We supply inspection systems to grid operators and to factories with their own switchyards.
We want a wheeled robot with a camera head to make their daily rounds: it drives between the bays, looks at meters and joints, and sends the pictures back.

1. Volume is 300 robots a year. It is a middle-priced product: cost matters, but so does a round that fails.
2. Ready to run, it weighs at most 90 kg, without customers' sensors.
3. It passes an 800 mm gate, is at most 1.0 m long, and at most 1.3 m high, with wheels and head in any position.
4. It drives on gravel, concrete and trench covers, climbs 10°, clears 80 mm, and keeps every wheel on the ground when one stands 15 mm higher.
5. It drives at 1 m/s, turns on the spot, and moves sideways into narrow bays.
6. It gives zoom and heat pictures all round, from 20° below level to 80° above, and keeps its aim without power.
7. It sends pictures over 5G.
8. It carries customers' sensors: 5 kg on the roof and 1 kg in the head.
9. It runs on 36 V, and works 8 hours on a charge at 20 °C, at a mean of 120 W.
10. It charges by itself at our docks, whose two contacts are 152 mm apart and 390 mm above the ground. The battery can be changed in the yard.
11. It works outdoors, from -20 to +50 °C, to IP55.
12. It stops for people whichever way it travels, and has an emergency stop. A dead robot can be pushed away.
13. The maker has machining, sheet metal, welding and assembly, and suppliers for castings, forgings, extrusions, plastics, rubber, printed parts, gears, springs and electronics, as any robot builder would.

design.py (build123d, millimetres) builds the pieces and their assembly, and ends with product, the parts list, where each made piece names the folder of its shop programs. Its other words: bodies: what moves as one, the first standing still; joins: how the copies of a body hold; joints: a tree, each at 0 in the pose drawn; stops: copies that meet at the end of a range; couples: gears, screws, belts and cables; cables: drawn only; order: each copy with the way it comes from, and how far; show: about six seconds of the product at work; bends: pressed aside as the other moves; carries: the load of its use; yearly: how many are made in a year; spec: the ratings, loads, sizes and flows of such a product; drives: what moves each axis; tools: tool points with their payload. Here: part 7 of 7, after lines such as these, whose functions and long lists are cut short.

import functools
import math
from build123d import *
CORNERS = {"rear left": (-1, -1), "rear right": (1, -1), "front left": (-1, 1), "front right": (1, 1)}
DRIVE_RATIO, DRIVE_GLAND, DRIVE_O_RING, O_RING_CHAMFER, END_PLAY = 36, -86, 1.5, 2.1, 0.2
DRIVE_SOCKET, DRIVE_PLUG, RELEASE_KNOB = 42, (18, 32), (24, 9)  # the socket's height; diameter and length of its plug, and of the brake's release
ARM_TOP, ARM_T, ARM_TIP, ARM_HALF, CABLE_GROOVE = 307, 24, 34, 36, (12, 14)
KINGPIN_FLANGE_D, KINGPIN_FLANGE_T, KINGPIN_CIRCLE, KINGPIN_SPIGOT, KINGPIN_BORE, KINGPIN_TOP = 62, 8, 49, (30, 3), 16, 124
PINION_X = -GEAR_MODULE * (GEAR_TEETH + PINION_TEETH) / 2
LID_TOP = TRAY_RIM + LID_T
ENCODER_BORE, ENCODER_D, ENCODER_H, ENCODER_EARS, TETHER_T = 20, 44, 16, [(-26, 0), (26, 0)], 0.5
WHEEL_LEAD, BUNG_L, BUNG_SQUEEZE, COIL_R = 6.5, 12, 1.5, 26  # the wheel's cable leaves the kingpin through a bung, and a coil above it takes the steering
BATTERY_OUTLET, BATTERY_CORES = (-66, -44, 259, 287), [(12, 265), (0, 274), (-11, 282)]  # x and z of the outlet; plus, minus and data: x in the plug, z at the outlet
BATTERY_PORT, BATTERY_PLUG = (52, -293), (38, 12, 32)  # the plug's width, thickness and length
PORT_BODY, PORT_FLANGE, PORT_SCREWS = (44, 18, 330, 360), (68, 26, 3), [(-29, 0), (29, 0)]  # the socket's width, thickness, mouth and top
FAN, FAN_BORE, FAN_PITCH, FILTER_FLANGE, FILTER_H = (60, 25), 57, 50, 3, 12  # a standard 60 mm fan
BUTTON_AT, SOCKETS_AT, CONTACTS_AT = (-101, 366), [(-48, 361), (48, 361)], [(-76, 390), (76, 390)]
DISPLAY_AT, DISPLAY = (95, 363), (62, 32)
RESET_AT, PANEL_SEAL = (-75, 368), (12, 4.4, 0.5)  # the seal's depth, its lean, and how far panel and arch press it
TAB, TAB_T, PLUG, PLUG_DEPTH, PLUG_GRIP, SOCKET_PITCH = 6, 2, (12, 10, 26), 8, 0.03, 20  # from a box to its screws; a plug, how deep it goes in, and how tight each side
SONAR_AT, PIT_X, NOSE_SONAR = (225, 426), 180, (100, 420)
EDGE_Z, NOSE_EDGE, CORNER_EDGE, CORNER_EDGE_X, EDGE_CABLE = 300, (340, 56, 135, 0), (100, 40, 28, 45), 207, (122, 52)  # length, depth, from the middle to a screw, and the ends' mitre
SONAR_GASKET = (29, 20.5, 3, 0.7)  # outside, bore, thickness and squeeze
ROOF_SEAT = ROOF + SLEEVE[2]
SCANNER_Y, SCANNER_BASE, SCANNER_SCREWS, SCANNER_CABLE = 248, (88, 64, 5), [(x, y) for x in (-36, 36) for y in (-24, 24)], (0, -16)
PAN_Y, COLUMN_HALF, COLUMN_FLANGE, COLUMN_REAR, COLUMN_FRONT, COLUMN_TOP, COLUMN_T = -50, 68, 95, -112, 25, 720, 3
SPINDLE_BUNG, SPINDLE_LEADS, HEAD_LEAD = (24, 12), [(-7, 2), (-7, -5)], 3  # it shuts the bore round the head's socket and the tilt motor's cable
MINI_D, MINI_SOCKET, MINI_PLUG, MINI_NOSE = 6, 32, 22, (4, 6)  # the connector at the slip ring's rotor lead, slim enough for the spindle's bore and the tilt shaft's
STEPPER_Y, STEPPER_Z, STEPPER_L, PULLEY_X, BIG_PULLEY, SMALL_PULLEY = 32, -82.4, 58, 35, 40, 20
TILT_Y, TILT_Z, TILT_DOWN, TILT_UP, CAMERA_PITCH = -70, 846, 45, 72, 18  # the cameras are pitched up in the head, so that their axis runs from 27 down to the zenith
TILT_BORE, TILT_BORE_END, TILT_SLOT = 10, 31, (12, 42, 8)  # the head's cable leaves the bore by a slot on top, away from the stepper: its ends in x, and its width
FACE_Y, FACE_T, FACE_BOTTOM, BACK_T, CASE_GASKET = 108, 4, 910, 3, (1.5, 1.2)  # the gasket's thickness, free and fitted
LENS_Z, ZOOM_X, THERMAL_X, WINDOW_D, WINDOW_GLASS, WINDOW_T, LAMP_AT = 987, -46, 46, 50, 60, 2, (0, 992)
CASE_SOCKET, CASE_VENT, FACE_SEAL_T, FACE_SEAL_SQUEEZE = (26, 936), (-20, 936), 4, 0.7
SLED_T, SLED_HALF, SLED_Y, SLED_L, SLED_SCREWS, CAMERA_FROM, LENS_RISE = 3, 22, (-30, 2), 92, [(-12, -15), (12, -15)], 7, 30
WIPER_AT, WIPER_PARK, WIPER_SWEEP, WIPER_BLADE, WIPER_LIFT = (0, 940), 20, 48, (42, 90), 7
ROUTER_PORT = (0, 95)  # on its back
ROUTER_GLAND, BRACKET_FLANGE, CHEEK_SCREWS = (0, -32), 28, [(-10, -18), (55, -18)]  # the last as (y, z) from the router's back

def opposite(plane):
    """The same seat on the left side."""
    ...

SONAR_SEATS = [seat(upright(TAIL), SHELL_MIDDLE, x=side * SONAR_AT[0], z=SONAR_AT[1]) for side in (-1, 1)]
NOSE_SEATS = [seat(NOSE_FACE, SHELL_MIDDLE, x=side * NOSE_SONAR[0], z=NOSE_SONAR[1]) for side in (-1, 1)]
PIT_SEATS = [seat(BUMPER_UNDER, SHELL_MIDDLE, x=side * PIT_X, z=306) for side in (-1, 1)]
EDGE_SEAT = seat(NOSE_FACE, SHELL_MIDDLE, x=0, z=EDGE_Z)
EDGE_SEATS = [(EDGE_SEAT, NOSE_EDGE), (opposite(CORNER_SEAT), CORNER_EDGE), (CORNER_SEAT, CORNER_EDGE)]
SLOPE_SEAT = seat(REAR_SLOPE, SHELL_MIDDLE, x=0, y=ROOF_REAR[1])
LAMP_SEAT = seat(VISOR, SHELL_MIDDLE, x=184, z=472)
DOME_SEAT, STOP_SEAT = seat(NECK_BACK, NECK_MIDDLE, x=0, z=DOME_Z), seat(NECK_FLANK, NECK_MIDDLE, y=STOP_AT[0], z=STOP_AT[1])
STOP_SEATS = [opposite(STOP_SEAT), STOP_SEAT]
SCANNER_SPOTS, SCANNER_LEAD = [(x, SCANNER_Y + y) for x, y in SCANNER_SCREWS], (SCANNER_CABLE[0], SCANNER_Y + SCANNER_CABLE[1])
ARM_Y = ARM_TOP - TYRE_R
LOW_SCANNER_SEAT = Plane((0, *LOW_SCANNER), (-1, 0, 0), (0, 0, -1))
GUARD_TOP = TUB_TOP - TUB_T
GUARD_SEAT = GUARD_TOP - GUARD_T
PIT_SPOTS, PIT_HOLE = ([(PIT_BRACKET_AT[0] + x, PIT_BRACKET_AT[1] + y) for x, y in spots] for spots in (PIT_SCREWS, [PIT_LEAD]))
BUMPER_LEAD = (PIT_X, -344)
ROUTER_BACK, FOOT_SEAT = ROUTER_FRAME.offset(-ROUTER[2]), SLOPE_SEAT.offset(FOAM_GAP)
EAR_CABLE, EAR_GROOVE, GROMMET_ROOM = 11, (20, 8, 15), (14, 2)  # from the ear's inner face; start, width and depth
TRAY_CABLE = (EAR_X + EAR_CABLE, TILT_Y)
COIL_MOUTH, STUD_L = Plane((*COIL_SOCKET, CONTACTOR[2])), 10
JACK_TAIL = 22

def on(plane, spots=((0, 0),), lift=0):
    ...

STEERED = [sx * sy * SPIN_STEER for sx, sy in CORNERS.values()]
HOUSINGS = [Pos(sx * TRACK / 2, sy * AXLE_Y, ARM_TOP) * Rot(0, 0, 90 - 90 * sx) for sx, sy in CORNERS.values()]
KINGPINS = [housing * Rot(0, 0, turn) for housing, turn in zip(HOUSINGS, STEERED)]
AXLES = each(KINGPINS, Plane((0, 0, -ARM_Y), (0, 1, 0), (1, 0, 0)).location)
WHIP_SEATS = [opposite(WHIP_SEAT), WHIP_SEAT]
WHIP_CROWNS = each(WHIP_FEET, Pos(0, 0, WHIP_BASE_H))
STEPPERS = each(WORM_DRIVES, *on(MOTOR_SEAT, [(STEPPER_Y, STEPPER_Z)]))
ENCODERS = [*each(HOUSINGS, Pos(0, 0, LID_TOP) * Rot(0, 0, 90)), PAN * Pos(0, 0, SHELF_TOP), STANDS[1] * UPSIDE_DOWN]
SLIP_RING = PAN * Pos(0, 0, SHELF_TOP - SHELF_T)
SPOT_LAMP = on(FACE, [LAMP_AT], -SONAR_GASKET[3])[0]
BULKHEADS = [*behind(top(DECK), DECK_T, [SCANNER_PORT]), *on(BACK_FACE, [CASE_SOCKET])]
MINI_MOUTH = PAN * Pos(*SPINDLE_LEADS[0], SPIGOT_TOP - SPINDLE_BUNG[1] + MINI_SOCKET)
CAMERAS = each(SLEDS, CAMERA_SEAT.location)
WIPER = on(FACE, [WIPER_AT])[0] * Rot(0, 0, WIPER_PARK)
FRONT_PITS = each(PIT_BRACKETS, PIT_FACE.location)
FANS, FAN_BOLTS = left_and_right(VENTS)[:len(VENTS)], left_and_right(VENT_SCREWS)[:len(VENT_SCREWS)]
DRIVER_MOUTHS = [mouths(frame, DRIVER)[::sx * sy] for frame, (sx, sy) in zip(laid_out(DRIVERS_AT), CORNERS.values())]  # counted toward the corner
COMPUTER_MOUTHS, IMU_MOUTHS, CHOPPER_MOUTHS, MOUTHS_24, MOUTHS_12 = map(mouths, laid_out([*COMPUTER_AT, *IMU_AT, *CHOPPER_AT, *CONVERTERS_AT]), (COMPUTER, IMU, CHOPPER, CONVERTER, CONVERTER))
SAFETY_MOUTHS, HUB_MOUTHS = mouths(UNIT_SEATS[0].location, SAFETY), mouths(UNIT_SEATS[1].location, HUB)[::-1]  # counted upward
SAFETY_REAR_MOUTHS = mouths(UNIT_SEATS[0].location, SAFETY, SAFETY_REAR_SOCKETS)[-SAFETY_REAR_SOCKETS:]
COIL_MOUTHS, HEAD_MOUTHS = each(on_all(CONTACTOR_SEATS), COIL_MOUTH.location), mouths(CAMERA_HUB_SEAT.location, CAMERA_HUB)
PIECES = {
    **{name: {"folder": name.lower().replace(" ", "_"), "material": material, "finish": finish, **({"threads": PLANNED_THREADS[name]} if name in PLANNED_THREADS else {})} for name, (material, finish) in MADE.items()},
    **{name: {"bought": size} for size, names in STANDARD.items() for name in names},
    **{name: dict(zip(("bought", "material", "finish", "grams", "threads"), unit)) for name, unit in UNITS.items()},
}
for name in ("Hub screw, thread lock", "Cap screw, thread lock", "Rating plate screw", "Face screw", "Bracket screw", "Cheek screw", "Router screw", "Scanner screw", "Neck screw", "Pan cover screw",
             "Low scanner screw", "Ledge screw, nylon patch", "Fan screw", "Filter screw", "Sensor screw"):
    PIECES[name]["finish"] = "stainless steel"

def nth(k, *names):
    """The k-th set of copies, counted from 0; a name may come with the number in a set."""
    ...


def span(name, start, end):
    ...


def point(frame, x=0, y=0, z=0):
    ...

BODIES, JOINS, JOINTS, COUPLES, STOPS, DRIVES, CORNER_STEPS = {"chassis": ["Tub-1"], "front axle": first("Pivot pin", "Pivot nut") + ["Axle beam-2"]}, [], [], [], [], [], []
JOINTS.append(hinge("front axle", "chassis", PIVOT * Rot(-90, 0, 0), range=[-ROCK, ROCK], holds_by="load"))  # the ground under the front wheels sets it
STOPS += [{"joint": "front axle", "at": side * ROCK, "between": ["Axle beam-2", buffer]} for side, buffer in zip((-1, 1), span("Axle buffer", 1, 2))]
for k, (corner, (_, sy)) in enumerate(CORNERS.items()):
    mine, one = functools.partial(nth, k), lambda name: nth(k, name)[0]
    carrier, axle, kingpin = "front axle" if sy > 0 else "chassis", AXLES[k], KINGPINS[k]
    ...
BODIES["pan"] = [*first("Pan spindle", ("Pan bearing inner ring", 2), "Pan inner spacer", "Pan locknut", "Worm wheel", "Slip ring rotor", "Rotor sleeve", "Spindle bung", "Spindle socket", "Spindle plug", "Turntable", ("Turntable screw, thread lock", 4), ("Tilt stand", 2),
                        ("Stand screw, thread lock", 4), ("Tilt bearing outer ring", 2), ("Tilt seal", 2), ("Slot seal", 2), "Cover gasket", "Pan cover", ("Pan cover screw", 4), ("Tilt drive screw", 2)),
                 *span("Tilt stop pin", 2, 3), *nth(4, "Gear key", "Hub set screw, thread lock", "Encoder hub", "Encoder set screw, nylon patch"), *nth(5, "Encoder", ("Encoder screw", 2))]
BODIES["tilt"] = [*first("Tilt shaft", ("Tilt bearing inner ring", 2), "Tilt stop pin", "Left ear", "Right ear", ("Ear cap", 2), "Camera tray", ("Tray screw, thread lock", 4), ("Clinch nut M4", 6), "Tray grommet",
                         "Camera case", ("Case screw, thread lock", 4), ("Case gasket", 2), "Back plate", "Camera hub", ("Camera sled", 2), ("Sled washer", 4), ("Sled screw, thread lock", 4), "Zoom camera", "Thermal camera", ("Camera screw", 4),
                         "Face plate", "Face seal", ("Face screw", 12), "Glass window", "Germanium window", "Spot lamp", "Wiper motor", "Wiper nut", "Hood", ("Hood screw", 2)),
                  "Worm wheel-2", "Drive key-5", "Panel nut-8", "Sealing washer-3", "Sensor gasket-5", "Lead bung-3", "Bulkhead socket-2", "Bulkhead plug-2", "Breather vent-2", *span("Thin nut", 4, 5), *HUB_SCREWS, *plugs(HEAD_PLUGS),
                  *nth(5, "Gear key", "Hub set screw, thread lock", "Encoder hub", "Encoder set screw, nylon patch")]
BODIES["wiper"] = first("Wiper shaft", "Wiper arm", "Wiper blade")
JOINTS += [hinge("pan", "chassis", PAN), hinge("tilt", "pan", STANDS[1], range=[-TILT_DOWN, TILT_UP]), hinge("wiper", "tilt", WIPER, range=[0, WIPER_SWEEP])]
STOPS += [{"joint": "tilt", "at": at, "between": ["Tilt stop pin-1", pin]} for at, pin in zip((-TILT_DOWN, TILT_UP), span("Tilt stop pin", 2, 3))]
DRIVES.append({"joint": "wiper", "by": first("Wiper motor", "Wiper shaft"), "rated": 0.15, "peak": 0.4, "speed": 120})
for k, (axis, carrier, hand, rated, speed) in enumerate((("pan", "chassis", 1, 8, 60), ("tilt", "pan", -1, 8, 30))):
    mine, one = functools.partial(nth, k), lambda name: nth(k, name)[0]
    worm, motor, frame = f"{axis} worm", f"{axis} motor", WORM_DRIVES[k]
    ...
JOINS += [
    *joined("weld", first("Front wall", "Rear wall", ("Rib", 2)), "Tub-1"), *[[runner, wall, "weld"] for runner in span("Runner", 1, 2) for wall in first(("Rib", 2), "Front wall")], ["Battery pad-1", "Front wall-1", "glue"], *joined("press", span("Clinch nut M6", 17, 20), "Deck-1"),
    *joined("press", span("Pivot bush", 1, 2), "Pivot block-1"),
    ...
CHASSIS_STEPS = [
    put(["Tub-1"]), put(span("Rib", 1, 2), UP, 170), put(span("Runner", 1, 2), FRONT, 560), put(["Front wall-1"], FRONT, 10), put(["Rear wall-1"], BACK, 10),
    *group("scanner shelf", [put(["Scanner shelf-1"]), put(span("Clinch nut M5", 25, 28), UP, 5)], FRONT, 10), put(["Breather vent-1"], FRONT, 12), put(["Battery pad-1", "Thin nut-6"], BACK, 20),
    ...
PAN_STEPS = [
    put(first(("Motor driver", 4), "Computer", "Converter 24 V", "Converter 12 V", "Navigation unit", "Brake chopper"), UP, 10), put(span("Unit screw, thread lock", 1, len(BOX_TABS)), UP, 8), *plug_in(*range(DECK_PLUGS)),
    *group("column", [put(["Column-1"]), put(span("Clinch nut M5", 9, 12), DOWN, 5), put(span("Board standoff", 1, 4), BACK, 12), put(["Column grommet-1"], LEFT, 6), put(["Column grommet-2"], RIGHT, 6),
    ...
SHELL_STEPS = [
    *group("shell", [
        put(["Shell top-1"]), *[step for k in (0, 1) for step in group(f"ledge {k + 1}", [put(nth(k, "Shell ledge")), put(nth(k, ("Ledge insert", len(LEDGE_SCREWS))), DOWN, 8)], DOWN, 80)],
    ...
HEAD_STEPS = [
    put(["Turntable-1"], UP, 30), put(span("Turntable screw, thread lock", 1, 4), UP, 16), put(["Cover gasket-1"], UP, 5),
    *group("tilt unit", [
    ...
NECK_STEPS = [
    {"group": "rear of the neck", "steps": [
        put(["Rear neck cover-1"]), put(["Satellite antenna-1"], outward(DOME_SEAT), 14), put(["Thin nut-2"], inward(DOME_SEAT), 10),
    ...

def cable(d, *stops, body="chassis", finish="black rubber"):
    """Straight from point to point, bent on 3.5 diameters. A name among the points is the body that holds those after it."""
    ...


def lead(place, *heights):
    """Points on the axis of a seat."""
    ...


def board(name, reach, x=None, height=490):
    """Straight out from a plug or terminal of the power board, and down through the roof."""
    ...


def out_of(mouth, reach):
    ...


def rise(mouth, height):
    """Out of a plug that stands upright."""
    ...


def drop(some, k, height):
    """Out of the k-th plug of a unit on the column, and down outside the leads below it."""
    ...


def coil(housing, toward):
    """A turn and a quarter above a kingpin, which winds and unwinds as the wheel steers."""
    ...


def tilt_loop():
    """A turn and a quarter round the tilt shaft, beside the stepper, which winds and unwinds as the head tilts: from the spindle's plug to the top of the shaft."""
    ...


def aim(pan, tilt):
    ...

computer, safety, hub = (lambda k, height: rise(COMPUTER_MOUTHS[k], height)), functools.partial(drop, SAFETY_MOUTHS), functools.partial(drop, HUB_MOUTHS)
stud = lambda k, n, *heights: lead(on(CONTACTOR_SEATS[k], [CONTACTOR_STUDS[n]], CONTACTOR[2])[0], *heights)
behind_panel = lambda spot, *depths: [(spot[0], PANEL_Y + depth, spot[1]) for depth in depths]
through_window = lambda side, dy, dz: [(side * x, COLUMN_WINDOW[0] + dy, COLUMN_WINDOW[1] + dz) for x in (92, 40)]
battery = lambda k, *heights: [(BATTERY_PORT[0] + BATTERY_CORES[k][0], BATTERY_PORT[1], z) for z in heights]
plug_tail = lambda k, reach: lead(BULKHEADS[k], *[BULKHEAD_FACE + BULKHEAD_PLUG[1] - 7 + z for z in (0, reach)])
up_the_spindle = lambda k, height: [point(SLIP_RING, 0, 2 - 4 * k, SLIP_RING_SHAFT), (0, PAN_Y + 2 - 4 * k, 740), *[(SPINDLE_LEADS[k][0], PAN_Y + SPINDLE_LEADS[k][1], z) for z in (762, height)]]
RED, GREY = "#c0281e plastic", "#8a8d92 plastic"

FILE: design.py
# Supply rails
#   Battery 36 V 30 Ah (43.8 V full), with its own 80 A fuse: by its lead to the socket in the deck, and on to the power board by two cores of 10 mm2. Charged at 6 A from the two rear contacts through F3 and the diodes D3 and D5,
#     which leave them dead off the dock. Below 5 C the pack's own mat warms the cells, from the dock before they take a charge.
#     The BMS reports charge, current and temperature to the computer on CAN, through the same plug; the divider R4, R5 tells the computer that the dock's voltage is on the contacts.
#   Drives 36 V, 27 A rated and 60 A at peak (4 x 10.5 A for the wheels, 4 x 4.5 A for the steering): through two contactors in series, each of which breaks it alone, then by a 20 A fuse and 2 x 2.5 mm2 to each corner.
#     Where the pack is full, cold or cut off, the brake chopper (F10 15 A) holds this rail at 46 V: it takes 530 W against the 490 W of a full stop, and sheds the 140 W of a 10 degree ramp into the deck.
#   Head 36 V, F4 3 A, from the drives' rail: pan stepper, and through the slip ring the tilt stepper.
#   Logic 36 V, F2 10 A, straight from the battery, so that a blown drive fuse leaves the robot on line: by 2 x 1 mm2 through the power switch to the battery display and both converters.
#   24 V 6 A: computer and its two fans, safety controller and through it the four brakes (1 A), the drivers' logic (along their CAN leads) and the Ethernet hub, which feeds router, roof scanner and head over their cables.
#   12 V 5 A: navigation unit, sensors, rear lamps.
# Stop circuit: the safety controller reads both contacts of the stop buttons, which are in series, the three contact edges and both scanners' fields. It holds each contactor by a channel of its own and reads its mirror contact back.
#   A lead to each side's drivers carries both channels of their safe torque off and the brake coils' only supply, through two contacts in series. A stop cuts all three, so the spring brakes close whatever the drivers
#     or the computer do; the worms hold the head. A stop button is reset by the key switch.
#   Precharge: the first contactor closes, then the force-guided relay K1 charges the drivers' capacitors past the second through R2, for half a second. K1 is read back, and F9 (T315 mA) holds R2 to its 5 W.
#   The low scanner looks ahead 190 above the ground, under everything that the edges can meet. Either scanner's outer field, 1500 beyond the edges, slows the robot to 0.2 m/s; above that speed its inner field, 800 beyond them,
#     trips the stop, which takes 350 from 1.22 m/s with 100 ms of delay, and 620 down 10 degrees. From 0.2 m/s it takes 33 down 10 degrees, and the edges give 47 at the nose and 45 at the corners.
#     Backward and sideways, where only the ultrasonic sensors and the roof scanner look, the robot keeps to 0.2 m/s. After a bump the controller allows five seconds of creeping backward.
# Heat: from 35 C the computer runs the two fans, which draw 40 m3/h through the filters in the guards. With 80 W of losses and 60 W of sun, the bay's air stays 8 K above the outside: 58 C at the rated 50 C, and its units bear 60 C.
# Each corner's driver works its wheel motor with brake and encoder (one cable, plugged at the drive, through the kingpin), its steering motor and its steering encoder; the rear drivers' spare plugs end the CAN lines.
# Pan and tilt steppers carry their own CAN drivers, which read the output encoders. 36 V, CAN and Ethernet cross the slip ring. The Ethernet ends in the spindle's socket; a cable with a plug at each end
#   runs on through the tilt shaft to the socket in the camera case, whose hub serves both cameras, lamp and wiper.
# Ultrasonic and pit sensors and the LED strips hang on two RS-485 lines of the computer with their 12 V; the whips' jacks go by coaxial leads to its Wi-Fi card, the satellite antenna to the navigation unit.
# The shell's seven leads are plugged under or above the roof's opening, once it is down. The black antennas screw straight onto the router's jacks. Cable ties are left out
CABLES = [
    *[cable(d, (BATTERY_OUTLET[1], BATTERY_PORT[1], z), *battery(k, z, PORT_BODY[2] + PLUG_DEPTH - BATTERY_PLUG[2]), finish=finish) for k, ((_, z), d, finish) in enumerate(zip(BATTERY_CORES, (7, 7, 4), (RED, "black rubber", GREY)))],
    cable(7, *battery(0, PORT_BODY[3], 445), (50, -225, 445), (50, -165, 445), (80, -125, 445), (80, 70, 445), *board("plus", 70, 62, 500)[::-1], finish=RED),
    cable(7, *battery(1, PORT_BODY[3], 430), (89, -225, 430), (89, 60, 430), (40, 104, 455), *board("minus", 70, 7, 500)[::-1]),
    cable(4, *battery(2, PORT_BODY[3], 424), (41, -165, 424), (74, -125, 424), (74, 40, 424), *computer(15, 424)[::-1], finish=GREY),
    cable(3, *board("dock", 86, -4, 470), *computer(14, 440)[::-1], finish=GREY),
    cable(4, *board("link", 34), (16, 68, 545), Vector(stud(0, 1, 4)[0]) + Vector(0, 0, 22), Vector(stud(0, 1, 4)[0]) + Vector(0, 0, 4.5), finish=RED),
    cable(6, *board("chopper", 80, 22, 470), (22, 50, 432), (22, -80, 432), *rise(CHOPPER_MOUTHS[0], 432)[::-1], finish=RED),
    cable(4, *lead(on(LOW_SCANNER_SEAT, [SCANNER_CABLE])[0], 0, -30), *plug_tail(0, 20)[::-1], finish=RED),
    cable(4, *lead(BULKHEADS[0], -10, -70), (-88, 150, 405), (-101, 110, 405), (-101, -90, 405), *drop(SAFETY_REAR_MOUTHS, 2, 405)[::-1], finish=RED),
    *[cable(3, (x + FAN[0] / 2 - 4, y + 16, GUARD_TOP + FAN[1]), (x + FAN[0] / 2 - 4, y + 16, 462), *computer(0, 462)[::-1]) for x, y in FANS],
    cable(7, *board("out", 61), *stud(1, 1, STUD_L, 36)[::-1], finish=RED), cable(7, *board("back", 61), *stud(0, 0, STUD_L, 36)[::-1], finish=RED),
    cable(7, Vector(stud(1, 0, 4)[0]) - Vector(4.5, 0, 0), Vector(stud(0, 1, 4)[0]) + Vector(4.5, 0, 0), finish=RED),
    *[cable(3.5, *behind_panel(spot, 18, 50), (40 + 5 * k, -270, 455 + 5 * k), (40 + 5 * k, -150, 455 + 5 * k), (76, -125, 455 + 5 * k), (76, 62, 455 + 5 * k), *board("charger", 36 + 5 * k, 68)[::-1], finish=finish)
      for k, (spot, finish) in enumerate(zip(CONTACTS_AT, ("black rubber", RED)))],
    cable(5, *behind_panel(BUTTON_AT, 24, 50), (-92, -290, 430), (-92, 62, 430), *board("switch", 42, -60)[::-1]),
    cable(3, *behind_panel(DISPLAY_AT, 16, 45), (20, -300, 405), (-50, -160, 440), (-76, -125, 440), (-76, 58, 440), *board("display", 30, -66)[::-1]),
    cable(5, *behind_panel(SOCKETS_AT[0], 20, 50), (-48, -290, 420), (-50, -160, 420), (-78, -125, 426), (-78, 40, 432), *computer(8, 432)[::-1], finish=GREY),
    cable(5, *behind_panel(SOCKETS_AT[1], 20, 45), (24, -300, 415), (24, -170, 470), (HUB_MOUTHS[0].position.X, -125, 470), *hub(3, 470)[::-1], finish=GREY),
    cable(4, *lead(STOP_SEATS[0].location * Pos(0, -4, 0), -26, -36), (-60, -132, 630), (-20, -100, 440), *through_window(-1, -12, 0)[::-1], *safety(0, 420)[::-1], finish=RED),
    cable(4, *lead(STOP_SEATS[1], -26, -36), (60, -138, 655), (-60, -138, 655), *lead(STOP_SEATS[0].location * Pos(0, 4, 0), -36, -26), finish=RED),
    cable(3, *behind_panel(RESET_AT, 22, 50), (-86, -290, 450), (-86, -20, 450), *safety(1, 450)[::-1]),
    cable(4, *lead(on(EDGE_SEAT, [(EDGE_CABLE[0], 10)])[0], 16), *lead(on(EDGE_SEAT, [EDGE_CABLE])[0], 16, -22), (-90, 320, 465), (-84, 110, 480), *safety(4, 480)[::-1], finish=RED),
    *[cable(3, point(EDGE_SEAT.location, -side * NOSE_EDGE[0] / 2, 0, 8), point(place.location, side * (CORNER_EDGE[0] / 2 + 8), 0, 8)) for side, (place, _) in zip((-1, 1), EDGE_SEATS[1:])],
    cable(4, *lead(Pos(SCANNER_LEAD[0] - 2.6, SCANNER_LEAD[1], ROOF_SEAT), 0, -40), (-78, 110, 490), *safety(5, 490)[::-1], finish=RED),
    *[cable(3, *safety(6 + k, 476 - 8 * k), (SAFETY_MOUTHS[0].position.X, 100 + 4 * k, 476 - 8 * k), *out_of(COIL_MOUTHS[k], 16 + 8 * k)[::-1]) for k in (0, 1)],
    cable(3, *out_of(SAFETY_MOUTHS[8], 108), *board("precharge", 77)[::-1]),
    cable(5, *board("24 V", 62, -70, 470), (-70, 180, 440), *rise(MOUTHS_24[0], 425)[::-1], finish=RED), cable(5, *board("12 V", 52, -50, 480), (-20, 180, 445), *rise(MOUTHS_12[3], 425)[::-1], finish=RED),
    cable(4, *rise(MOUTHS_24[2], 428), *computer(2, 428)[::-1]), cable(4, *rise(MOUTHS_12[2], 428), *computer(6, 428)[::-1]),
    cable(4, *rise(MOUTHS_24[1], 436), (74, 130, 436), *hub(0, 436)[::-1]), cable(4, *rise(MOUTHS_24[3], 418), (-80, 140, 418), *safety(2, 418)[::-1]),
    cable(4, *computer(10, 450), *safety(3, 450)[::-1], finish=GREY), cable(5, *computer(13, 452), *hub(1, 452)[::-1], finish=GREY),
    cable(4, *board("head", 82, -88, 470), (-96, 20, 412), *through_window(-1, 10, 8), (-40, -20, 440), (-52, -18, 600), *[point(STEPPERS[0], y=-8, z=-STEPPER_L - z) for z in (23, 0)], finish=RED),
    cable(4, *computer(9, 426), (-92, 30, 420), *through_window(-1, 0, -12), (-40, -28, 440), (-52, -28, 600), *[point(STEPPERS[0], -10, -8, -STEPPER_L - z) for z in (23, 0)], finish=GREY),
    cable(3, *[point(STEPPERS[0], -10, 0, -STEPPER_L - z) for z in (0, 14)], (-43, PAN_Y - 5, 615), (0, PAN_Y - 5, 615), point(SLIP_RING, 0, -5, -28), finish=RED),
    cable(5, *hub(2, 410), *through_window(1, -8, 0), (-3, PAN_Y, 430), point(SLIP_RING, -3, 0, -28), finish=GREY),
    cable(5, *lead(Pos(SCANNER_LEAD[0] + 2.6, SCANNER_LEAD[1], ROOF_SEAT), 0, -40), (80, 110, 490), *hub(5, 490)[::-1], finish=GREY),
    cable(5, *hub(4, 482), (HUB_MOUTHS[0].position.X, -135, 482), (20, -190, 470), *lead(on(SLOPE_SEAT, [ROUTER_GLAND])[0], -50, 55), *lead(on(ROUTER_BACK, [ROUTER_PORT])[0], -30, -8)),
    cable(4, *computer(11, 428), (10, 0, 428), *rise(IMU_MOUTHS[1], 428)[::-1]),
    cable(3, *lead(DOME_SEAT, -11, -22), (26, -121, 738), (26, -121, 700), (-10, -90, 440), *rise(IMU_MOUTHS[0], 410)[::-1]),
    cable(3, *[point(ENCODERS[4], -ENCODER_D / 2 - x, 0, 10) for x in (0, 24)], *[point(STEPPERS[0], y=8, z=-STEPPER_L - z) for z in (17, 0)]),
    cable(HEAD_LEAD, *up_the_spindle(1, 812), (-7, -111, 812), *[point(STEPPERS[1], y=-8, z=-STEPPER_L - z) for z in (12, 0)], body="pan"),
    cable(3, *[point(ENCODERS[5], 0, -ENCODER_D / 2 - y, 8) for y in (0, 14)], (50, -109, 810), *[point(STEPPERS[1], y=8, z=-STEPPER_L - z) for z in (10, 0)], body="pan"),
    cable(HEAD_LEAD, *up_the_spindle(0, MINI_MOUTH.position.Z - MINI_SOCKET), body="pan", finish=GREY),
    cable(HEAD_LEAD, *lead(MINI_MOUTH, MINI_PLUG), *tilt_loop()[:3], "tilt", *tilt_loop()[3:], (-8, TILT_Y, TILT_Z + 13), (TILT_SLOT[0] + 2, TILT_Y, TILT_Z + 13), (TILT_SLOT[1] - 8, TILT_Y, TILT_Z), (117.5, TILT_Y, TILT_Z), (117.5, TILT_Y, TILT_Z + EAR_GROOVE[0]),
          (TRAY_CABLE[0] - 4, TILT_Y, TILT_Z + EAR_GROOVE[0]), (*TRAY_CABLE, CASE_SOCKET[1]), (70, -100, CASE_SOCKET[1]), *plug_tail(1, 15)[::-1], body="pan", finish=GREY),
    cable(HEAD_LEAD, *lead(BULKHEADS[1], -10), *rise(HEAD_MOUTHS[3], CASE_SOCKET[1])[::-1], body="tilt", finish=GREY),
    *[cable(3, point(CAMERAS[k], 0, rear, LENS_RISE), point(CAMERAS[k], 0, -12, LENS_RISE), *rise(HEAD_MOUTHS[4 * k], 935)[::-1], body="tilt", finish=GREY) for k, rear in enumerate((4, 20))],
    cable(3, *lead(SPOT_LAMP, SONAR_GASKET[2] - 22, -80), (-10, 0, 938), *rise(HEAD_MOUTHS[1], 938)[::-1], body="tilt"),
    cable(3, *lead(WIPER, -40), *rise(HEAD_MOUTHS[2], WIPER_AT[1])[::-1], body="tilt"),
    # The sensors' lines: in the shell from the nose round to the rear, and on the chassis to the front pit sensors
    cable(3, *computer(4, 470), (60, 280, 470), *lead(NOSE_SEATS[1].location * Pos(5, 0, 0), -45, -20)),
    cable(3, *lead(NOSE_SEATS[1].location * Pos(0, 5, 0), -20, -38), *lead(NOSE_SEATS[0].location * Pos(0, 5, 0), -38, -20)),
    cable(3, *lead(NOSE_SEATS[0].location * Pos(0, -5, 0), -20, -45), (-96, 280, 500), (-130, 100, 505), (-118, -90, 505), (-90, -120, 500), (-100, -250, 480), (-150, -290, 455), *lead(SONAR_SEATS[0].location * Pos(5, 0, 0), -45, -20)),
    cable(3, *lead(SONAR_SEATS[0], -20, -36), (-150, -300, 466), (150, -300, 466), *lead(SONAR_SEATS[1], -36, -20)),
    cable(3, *computer(7, 440), (96, 290, 410), (*PIT_HOLE[0], 375), (*PIT_HOLE[0], GUARD_SEAT - 3), *lead(FRONT_PITS[1] * Pos(0, 1.5, 0), -11)),
    cable(3, *lead(FRONT_PITS[1] * Pos(1.6, 0, 0), -11), (PIT_HOLE[0][0] + 1.6, PIT_HOLE[0][1], GUARD_SEAT - 3), (PIT_HOLE[0][0] + 1.6, PIT_HOLE[0][1], 400), (-PIT_HOLE[0][0], PIT_HOLE[0][1], 400), (-PIT_HOLE[0][0], PIT_HOLE[0][1], GUARD_SEAT - 3), *lead(FRONT_PITS[0], -11)),
]
for k, side in enumerate((-1, 1)):
    sonar, lamp, whip = SONAR_SEATS[k], (opposite(LAMP_SEAT), LAMP_SEAT)[k], WHIP_SEATS[k]
    CABLES += [
        cable(3, *lead(PIT_SEATS[k], -10), *[(side * BUMPER_LEAD[0], BUMPER_LEAD[1], z) for z in (326, 352)], (side * SONAR_AT[0], -298, 390), *lead(sonar.location * Pos(0, -5, 0), -38, -20)),
        cable(2.5, *lead(lamp, 0, -14), (side * 190, -300, 462), *lead(sonar.location * Pos(0, 5, 0), -38, -20)),
        cable(3, *lead(WHIP_CROWNS[k], -JACK_TAIL), *lead(whip, 0, -45), (side * 96, -250, 465), (side * 96, 96, 465), *computer(4 + side, 458)[::-1]),
        cable(4, *computer(1 + 11 * k, 424), (side * 110, 80, 424), *rise(DRIVER_MOUTHS[k + 2][2], 410)[::-1], finish=GREY),
        cable(4, *rise(DRIVER_MOUTHS[k + 2][1], 410), *rise(DRIVER_MOUTHS[k][1], 410)[::-1], finish=GREY),
        cable(4, *drop(SAFETY_REAR_MOUTHS, k, 414), *[(96, -117, 414)][:k], (side * 112, -70, 414), *rise(DRIVER_MOUTHS[k][0], 414)[::-1], finish=RED),
        cable(4, *rise(DRIVER_MOUTHS[k + 2][0], 402), *rise(DRIVER_MOUTHS[k][0], 402)[::-1], finish=RED),
    ]
for k, (corner, (sx, sy)) in enumerate(CORNERS.items()):
    carrier, housing, axle = "front axle" if sy > 0 else "chassis", HOUSINGS[k], AXLES[k]
    driver = lambda n, height: rise(DRIVER_MOUTHS[k][n], height)[::-1]
    groove = ARM_Y - CABLE_GROOVE[1] + 4
    CABLES += [
        cable(7, *board(corner, 72 - 8 * k, sx * (72 + 8 * sy), 478), (sx * 130, 40 + 30 * sy, 455), *driver(3, 440), finish=RED),
        cable(WHEEL_LEAD, point(axle, 0, DRIVE_SOCKET - 8 + DRIVE_PLUG[1], DRIVE_GLAND), point(axle, 0, groove, DRIVE_GLAND), point(axle, 0, groove, 4), point(axle, 0, ARM_Y + 30, 3.5), point(KINGPINS[k], z=KINGPIN_TOP - 30),
              carrier, *coil(housing, -sx * sy), "chassis", *driver(4, 455), body=f"{corner} steering"),
        cable(6, *[point(housing, PINION_X, -sx * sy * y, LID_TOP + 62) for y in (22, 50)], "chassis", *driver(5, 430), body=carrier),
        cable(4, *[point(housing, 14 + n, -sx * sy * (17 + 1.2 * n), LID_TOP + 9) for n in (0, 30)], "chassis", *driver(6, 412), body=carrier),
    ]

product = {
    "name": "Wheeled substation inspection robot",
    "yearly": 300,
    "pieces": PIECES,
    "bodies": BODIES,
    "joins": JOINS,
    "joints": JOINTS,
    "stops": STOPS,
    "couples": COUPLES,
    "drives": DRIVES,
    # The front boots are clamped to their barrels and go with the axle; their flanges are bonded under the guards like the rear ones, so the guards roll their folds
    "bends": [*[[buffer, "Axle beam-2"] for buffer in span("Axle buffer", 1, 2)], *[nth(k + 2, "Barrel boot") + nth(k, "Splash guard") for k in (0, 1)]],
    "tools": [{"on": "Camera case-1", "at": [0, FACE_Y - 60, LENS_Z], "payload_kg": 1}],
    "carries": [{"on": ["Shell top-1"], "newtons": 50}],  # 5 kg of added sensors
    "cables": CABLES,
    # Service: the battery leaves by its door with its lead, wheels, their drives and the filters' mats from outside; fuses, board, contactors, hub and the computer's plugs lie behind the neck's front half, which slides forward once the four sensor screws are out of the roof.
    # With the hood off and the case unplugged, the cameras lift away on the tray's four screws, and then the pan cover from the tilt drive.
    # With both halves of the neck off, the head lifts away with its pan unit on four screws, and then, its leads unplugged and its ledge unscrewed, the shell. With the four brake releases turned, the robot can be pushed.
    "order": [*CHASSIS_STEPS, *CORNER_STEPS, *PAN_STEPS, *SHELL_STEPS, *HEAD_STEPS, *NECK_STEPS],
    "show": [
        {"move": {f"{corner} steering": -turn for corner, turn in zip(CORNERS, STEERED)} | {"wiper": WIPER_SWEEP}, "seconds": 0.6},
        {"move": {**{f"{corner} wheel": -sx * 540 for corner, (sx, _) in CORNERS.items()}, **aim(90, 54), "wiper": 0}, "seconds": 1.8},
        {"move": aim(-60, -30), "seconds": 2.8},
        {"move": {f"{corner} steering": sx * sy * 90 - turn for (corner, (sx, sy)), turn in zip(CORNERS.items(), STEERED)}, "seconds": 0.8},
        {"move": {f"{corner} wheel": -sx * 540 + sy * 270 for corner, (sx, sy) in CORNERS.items()}, "seconds": 0.8},
    ],
    "spec": {"grams": 70000, "volts": 36, "watts": 120, "run_hours": 8, "ip": 55, "use": "outdoor", "celsius": [-20, 50]},
}
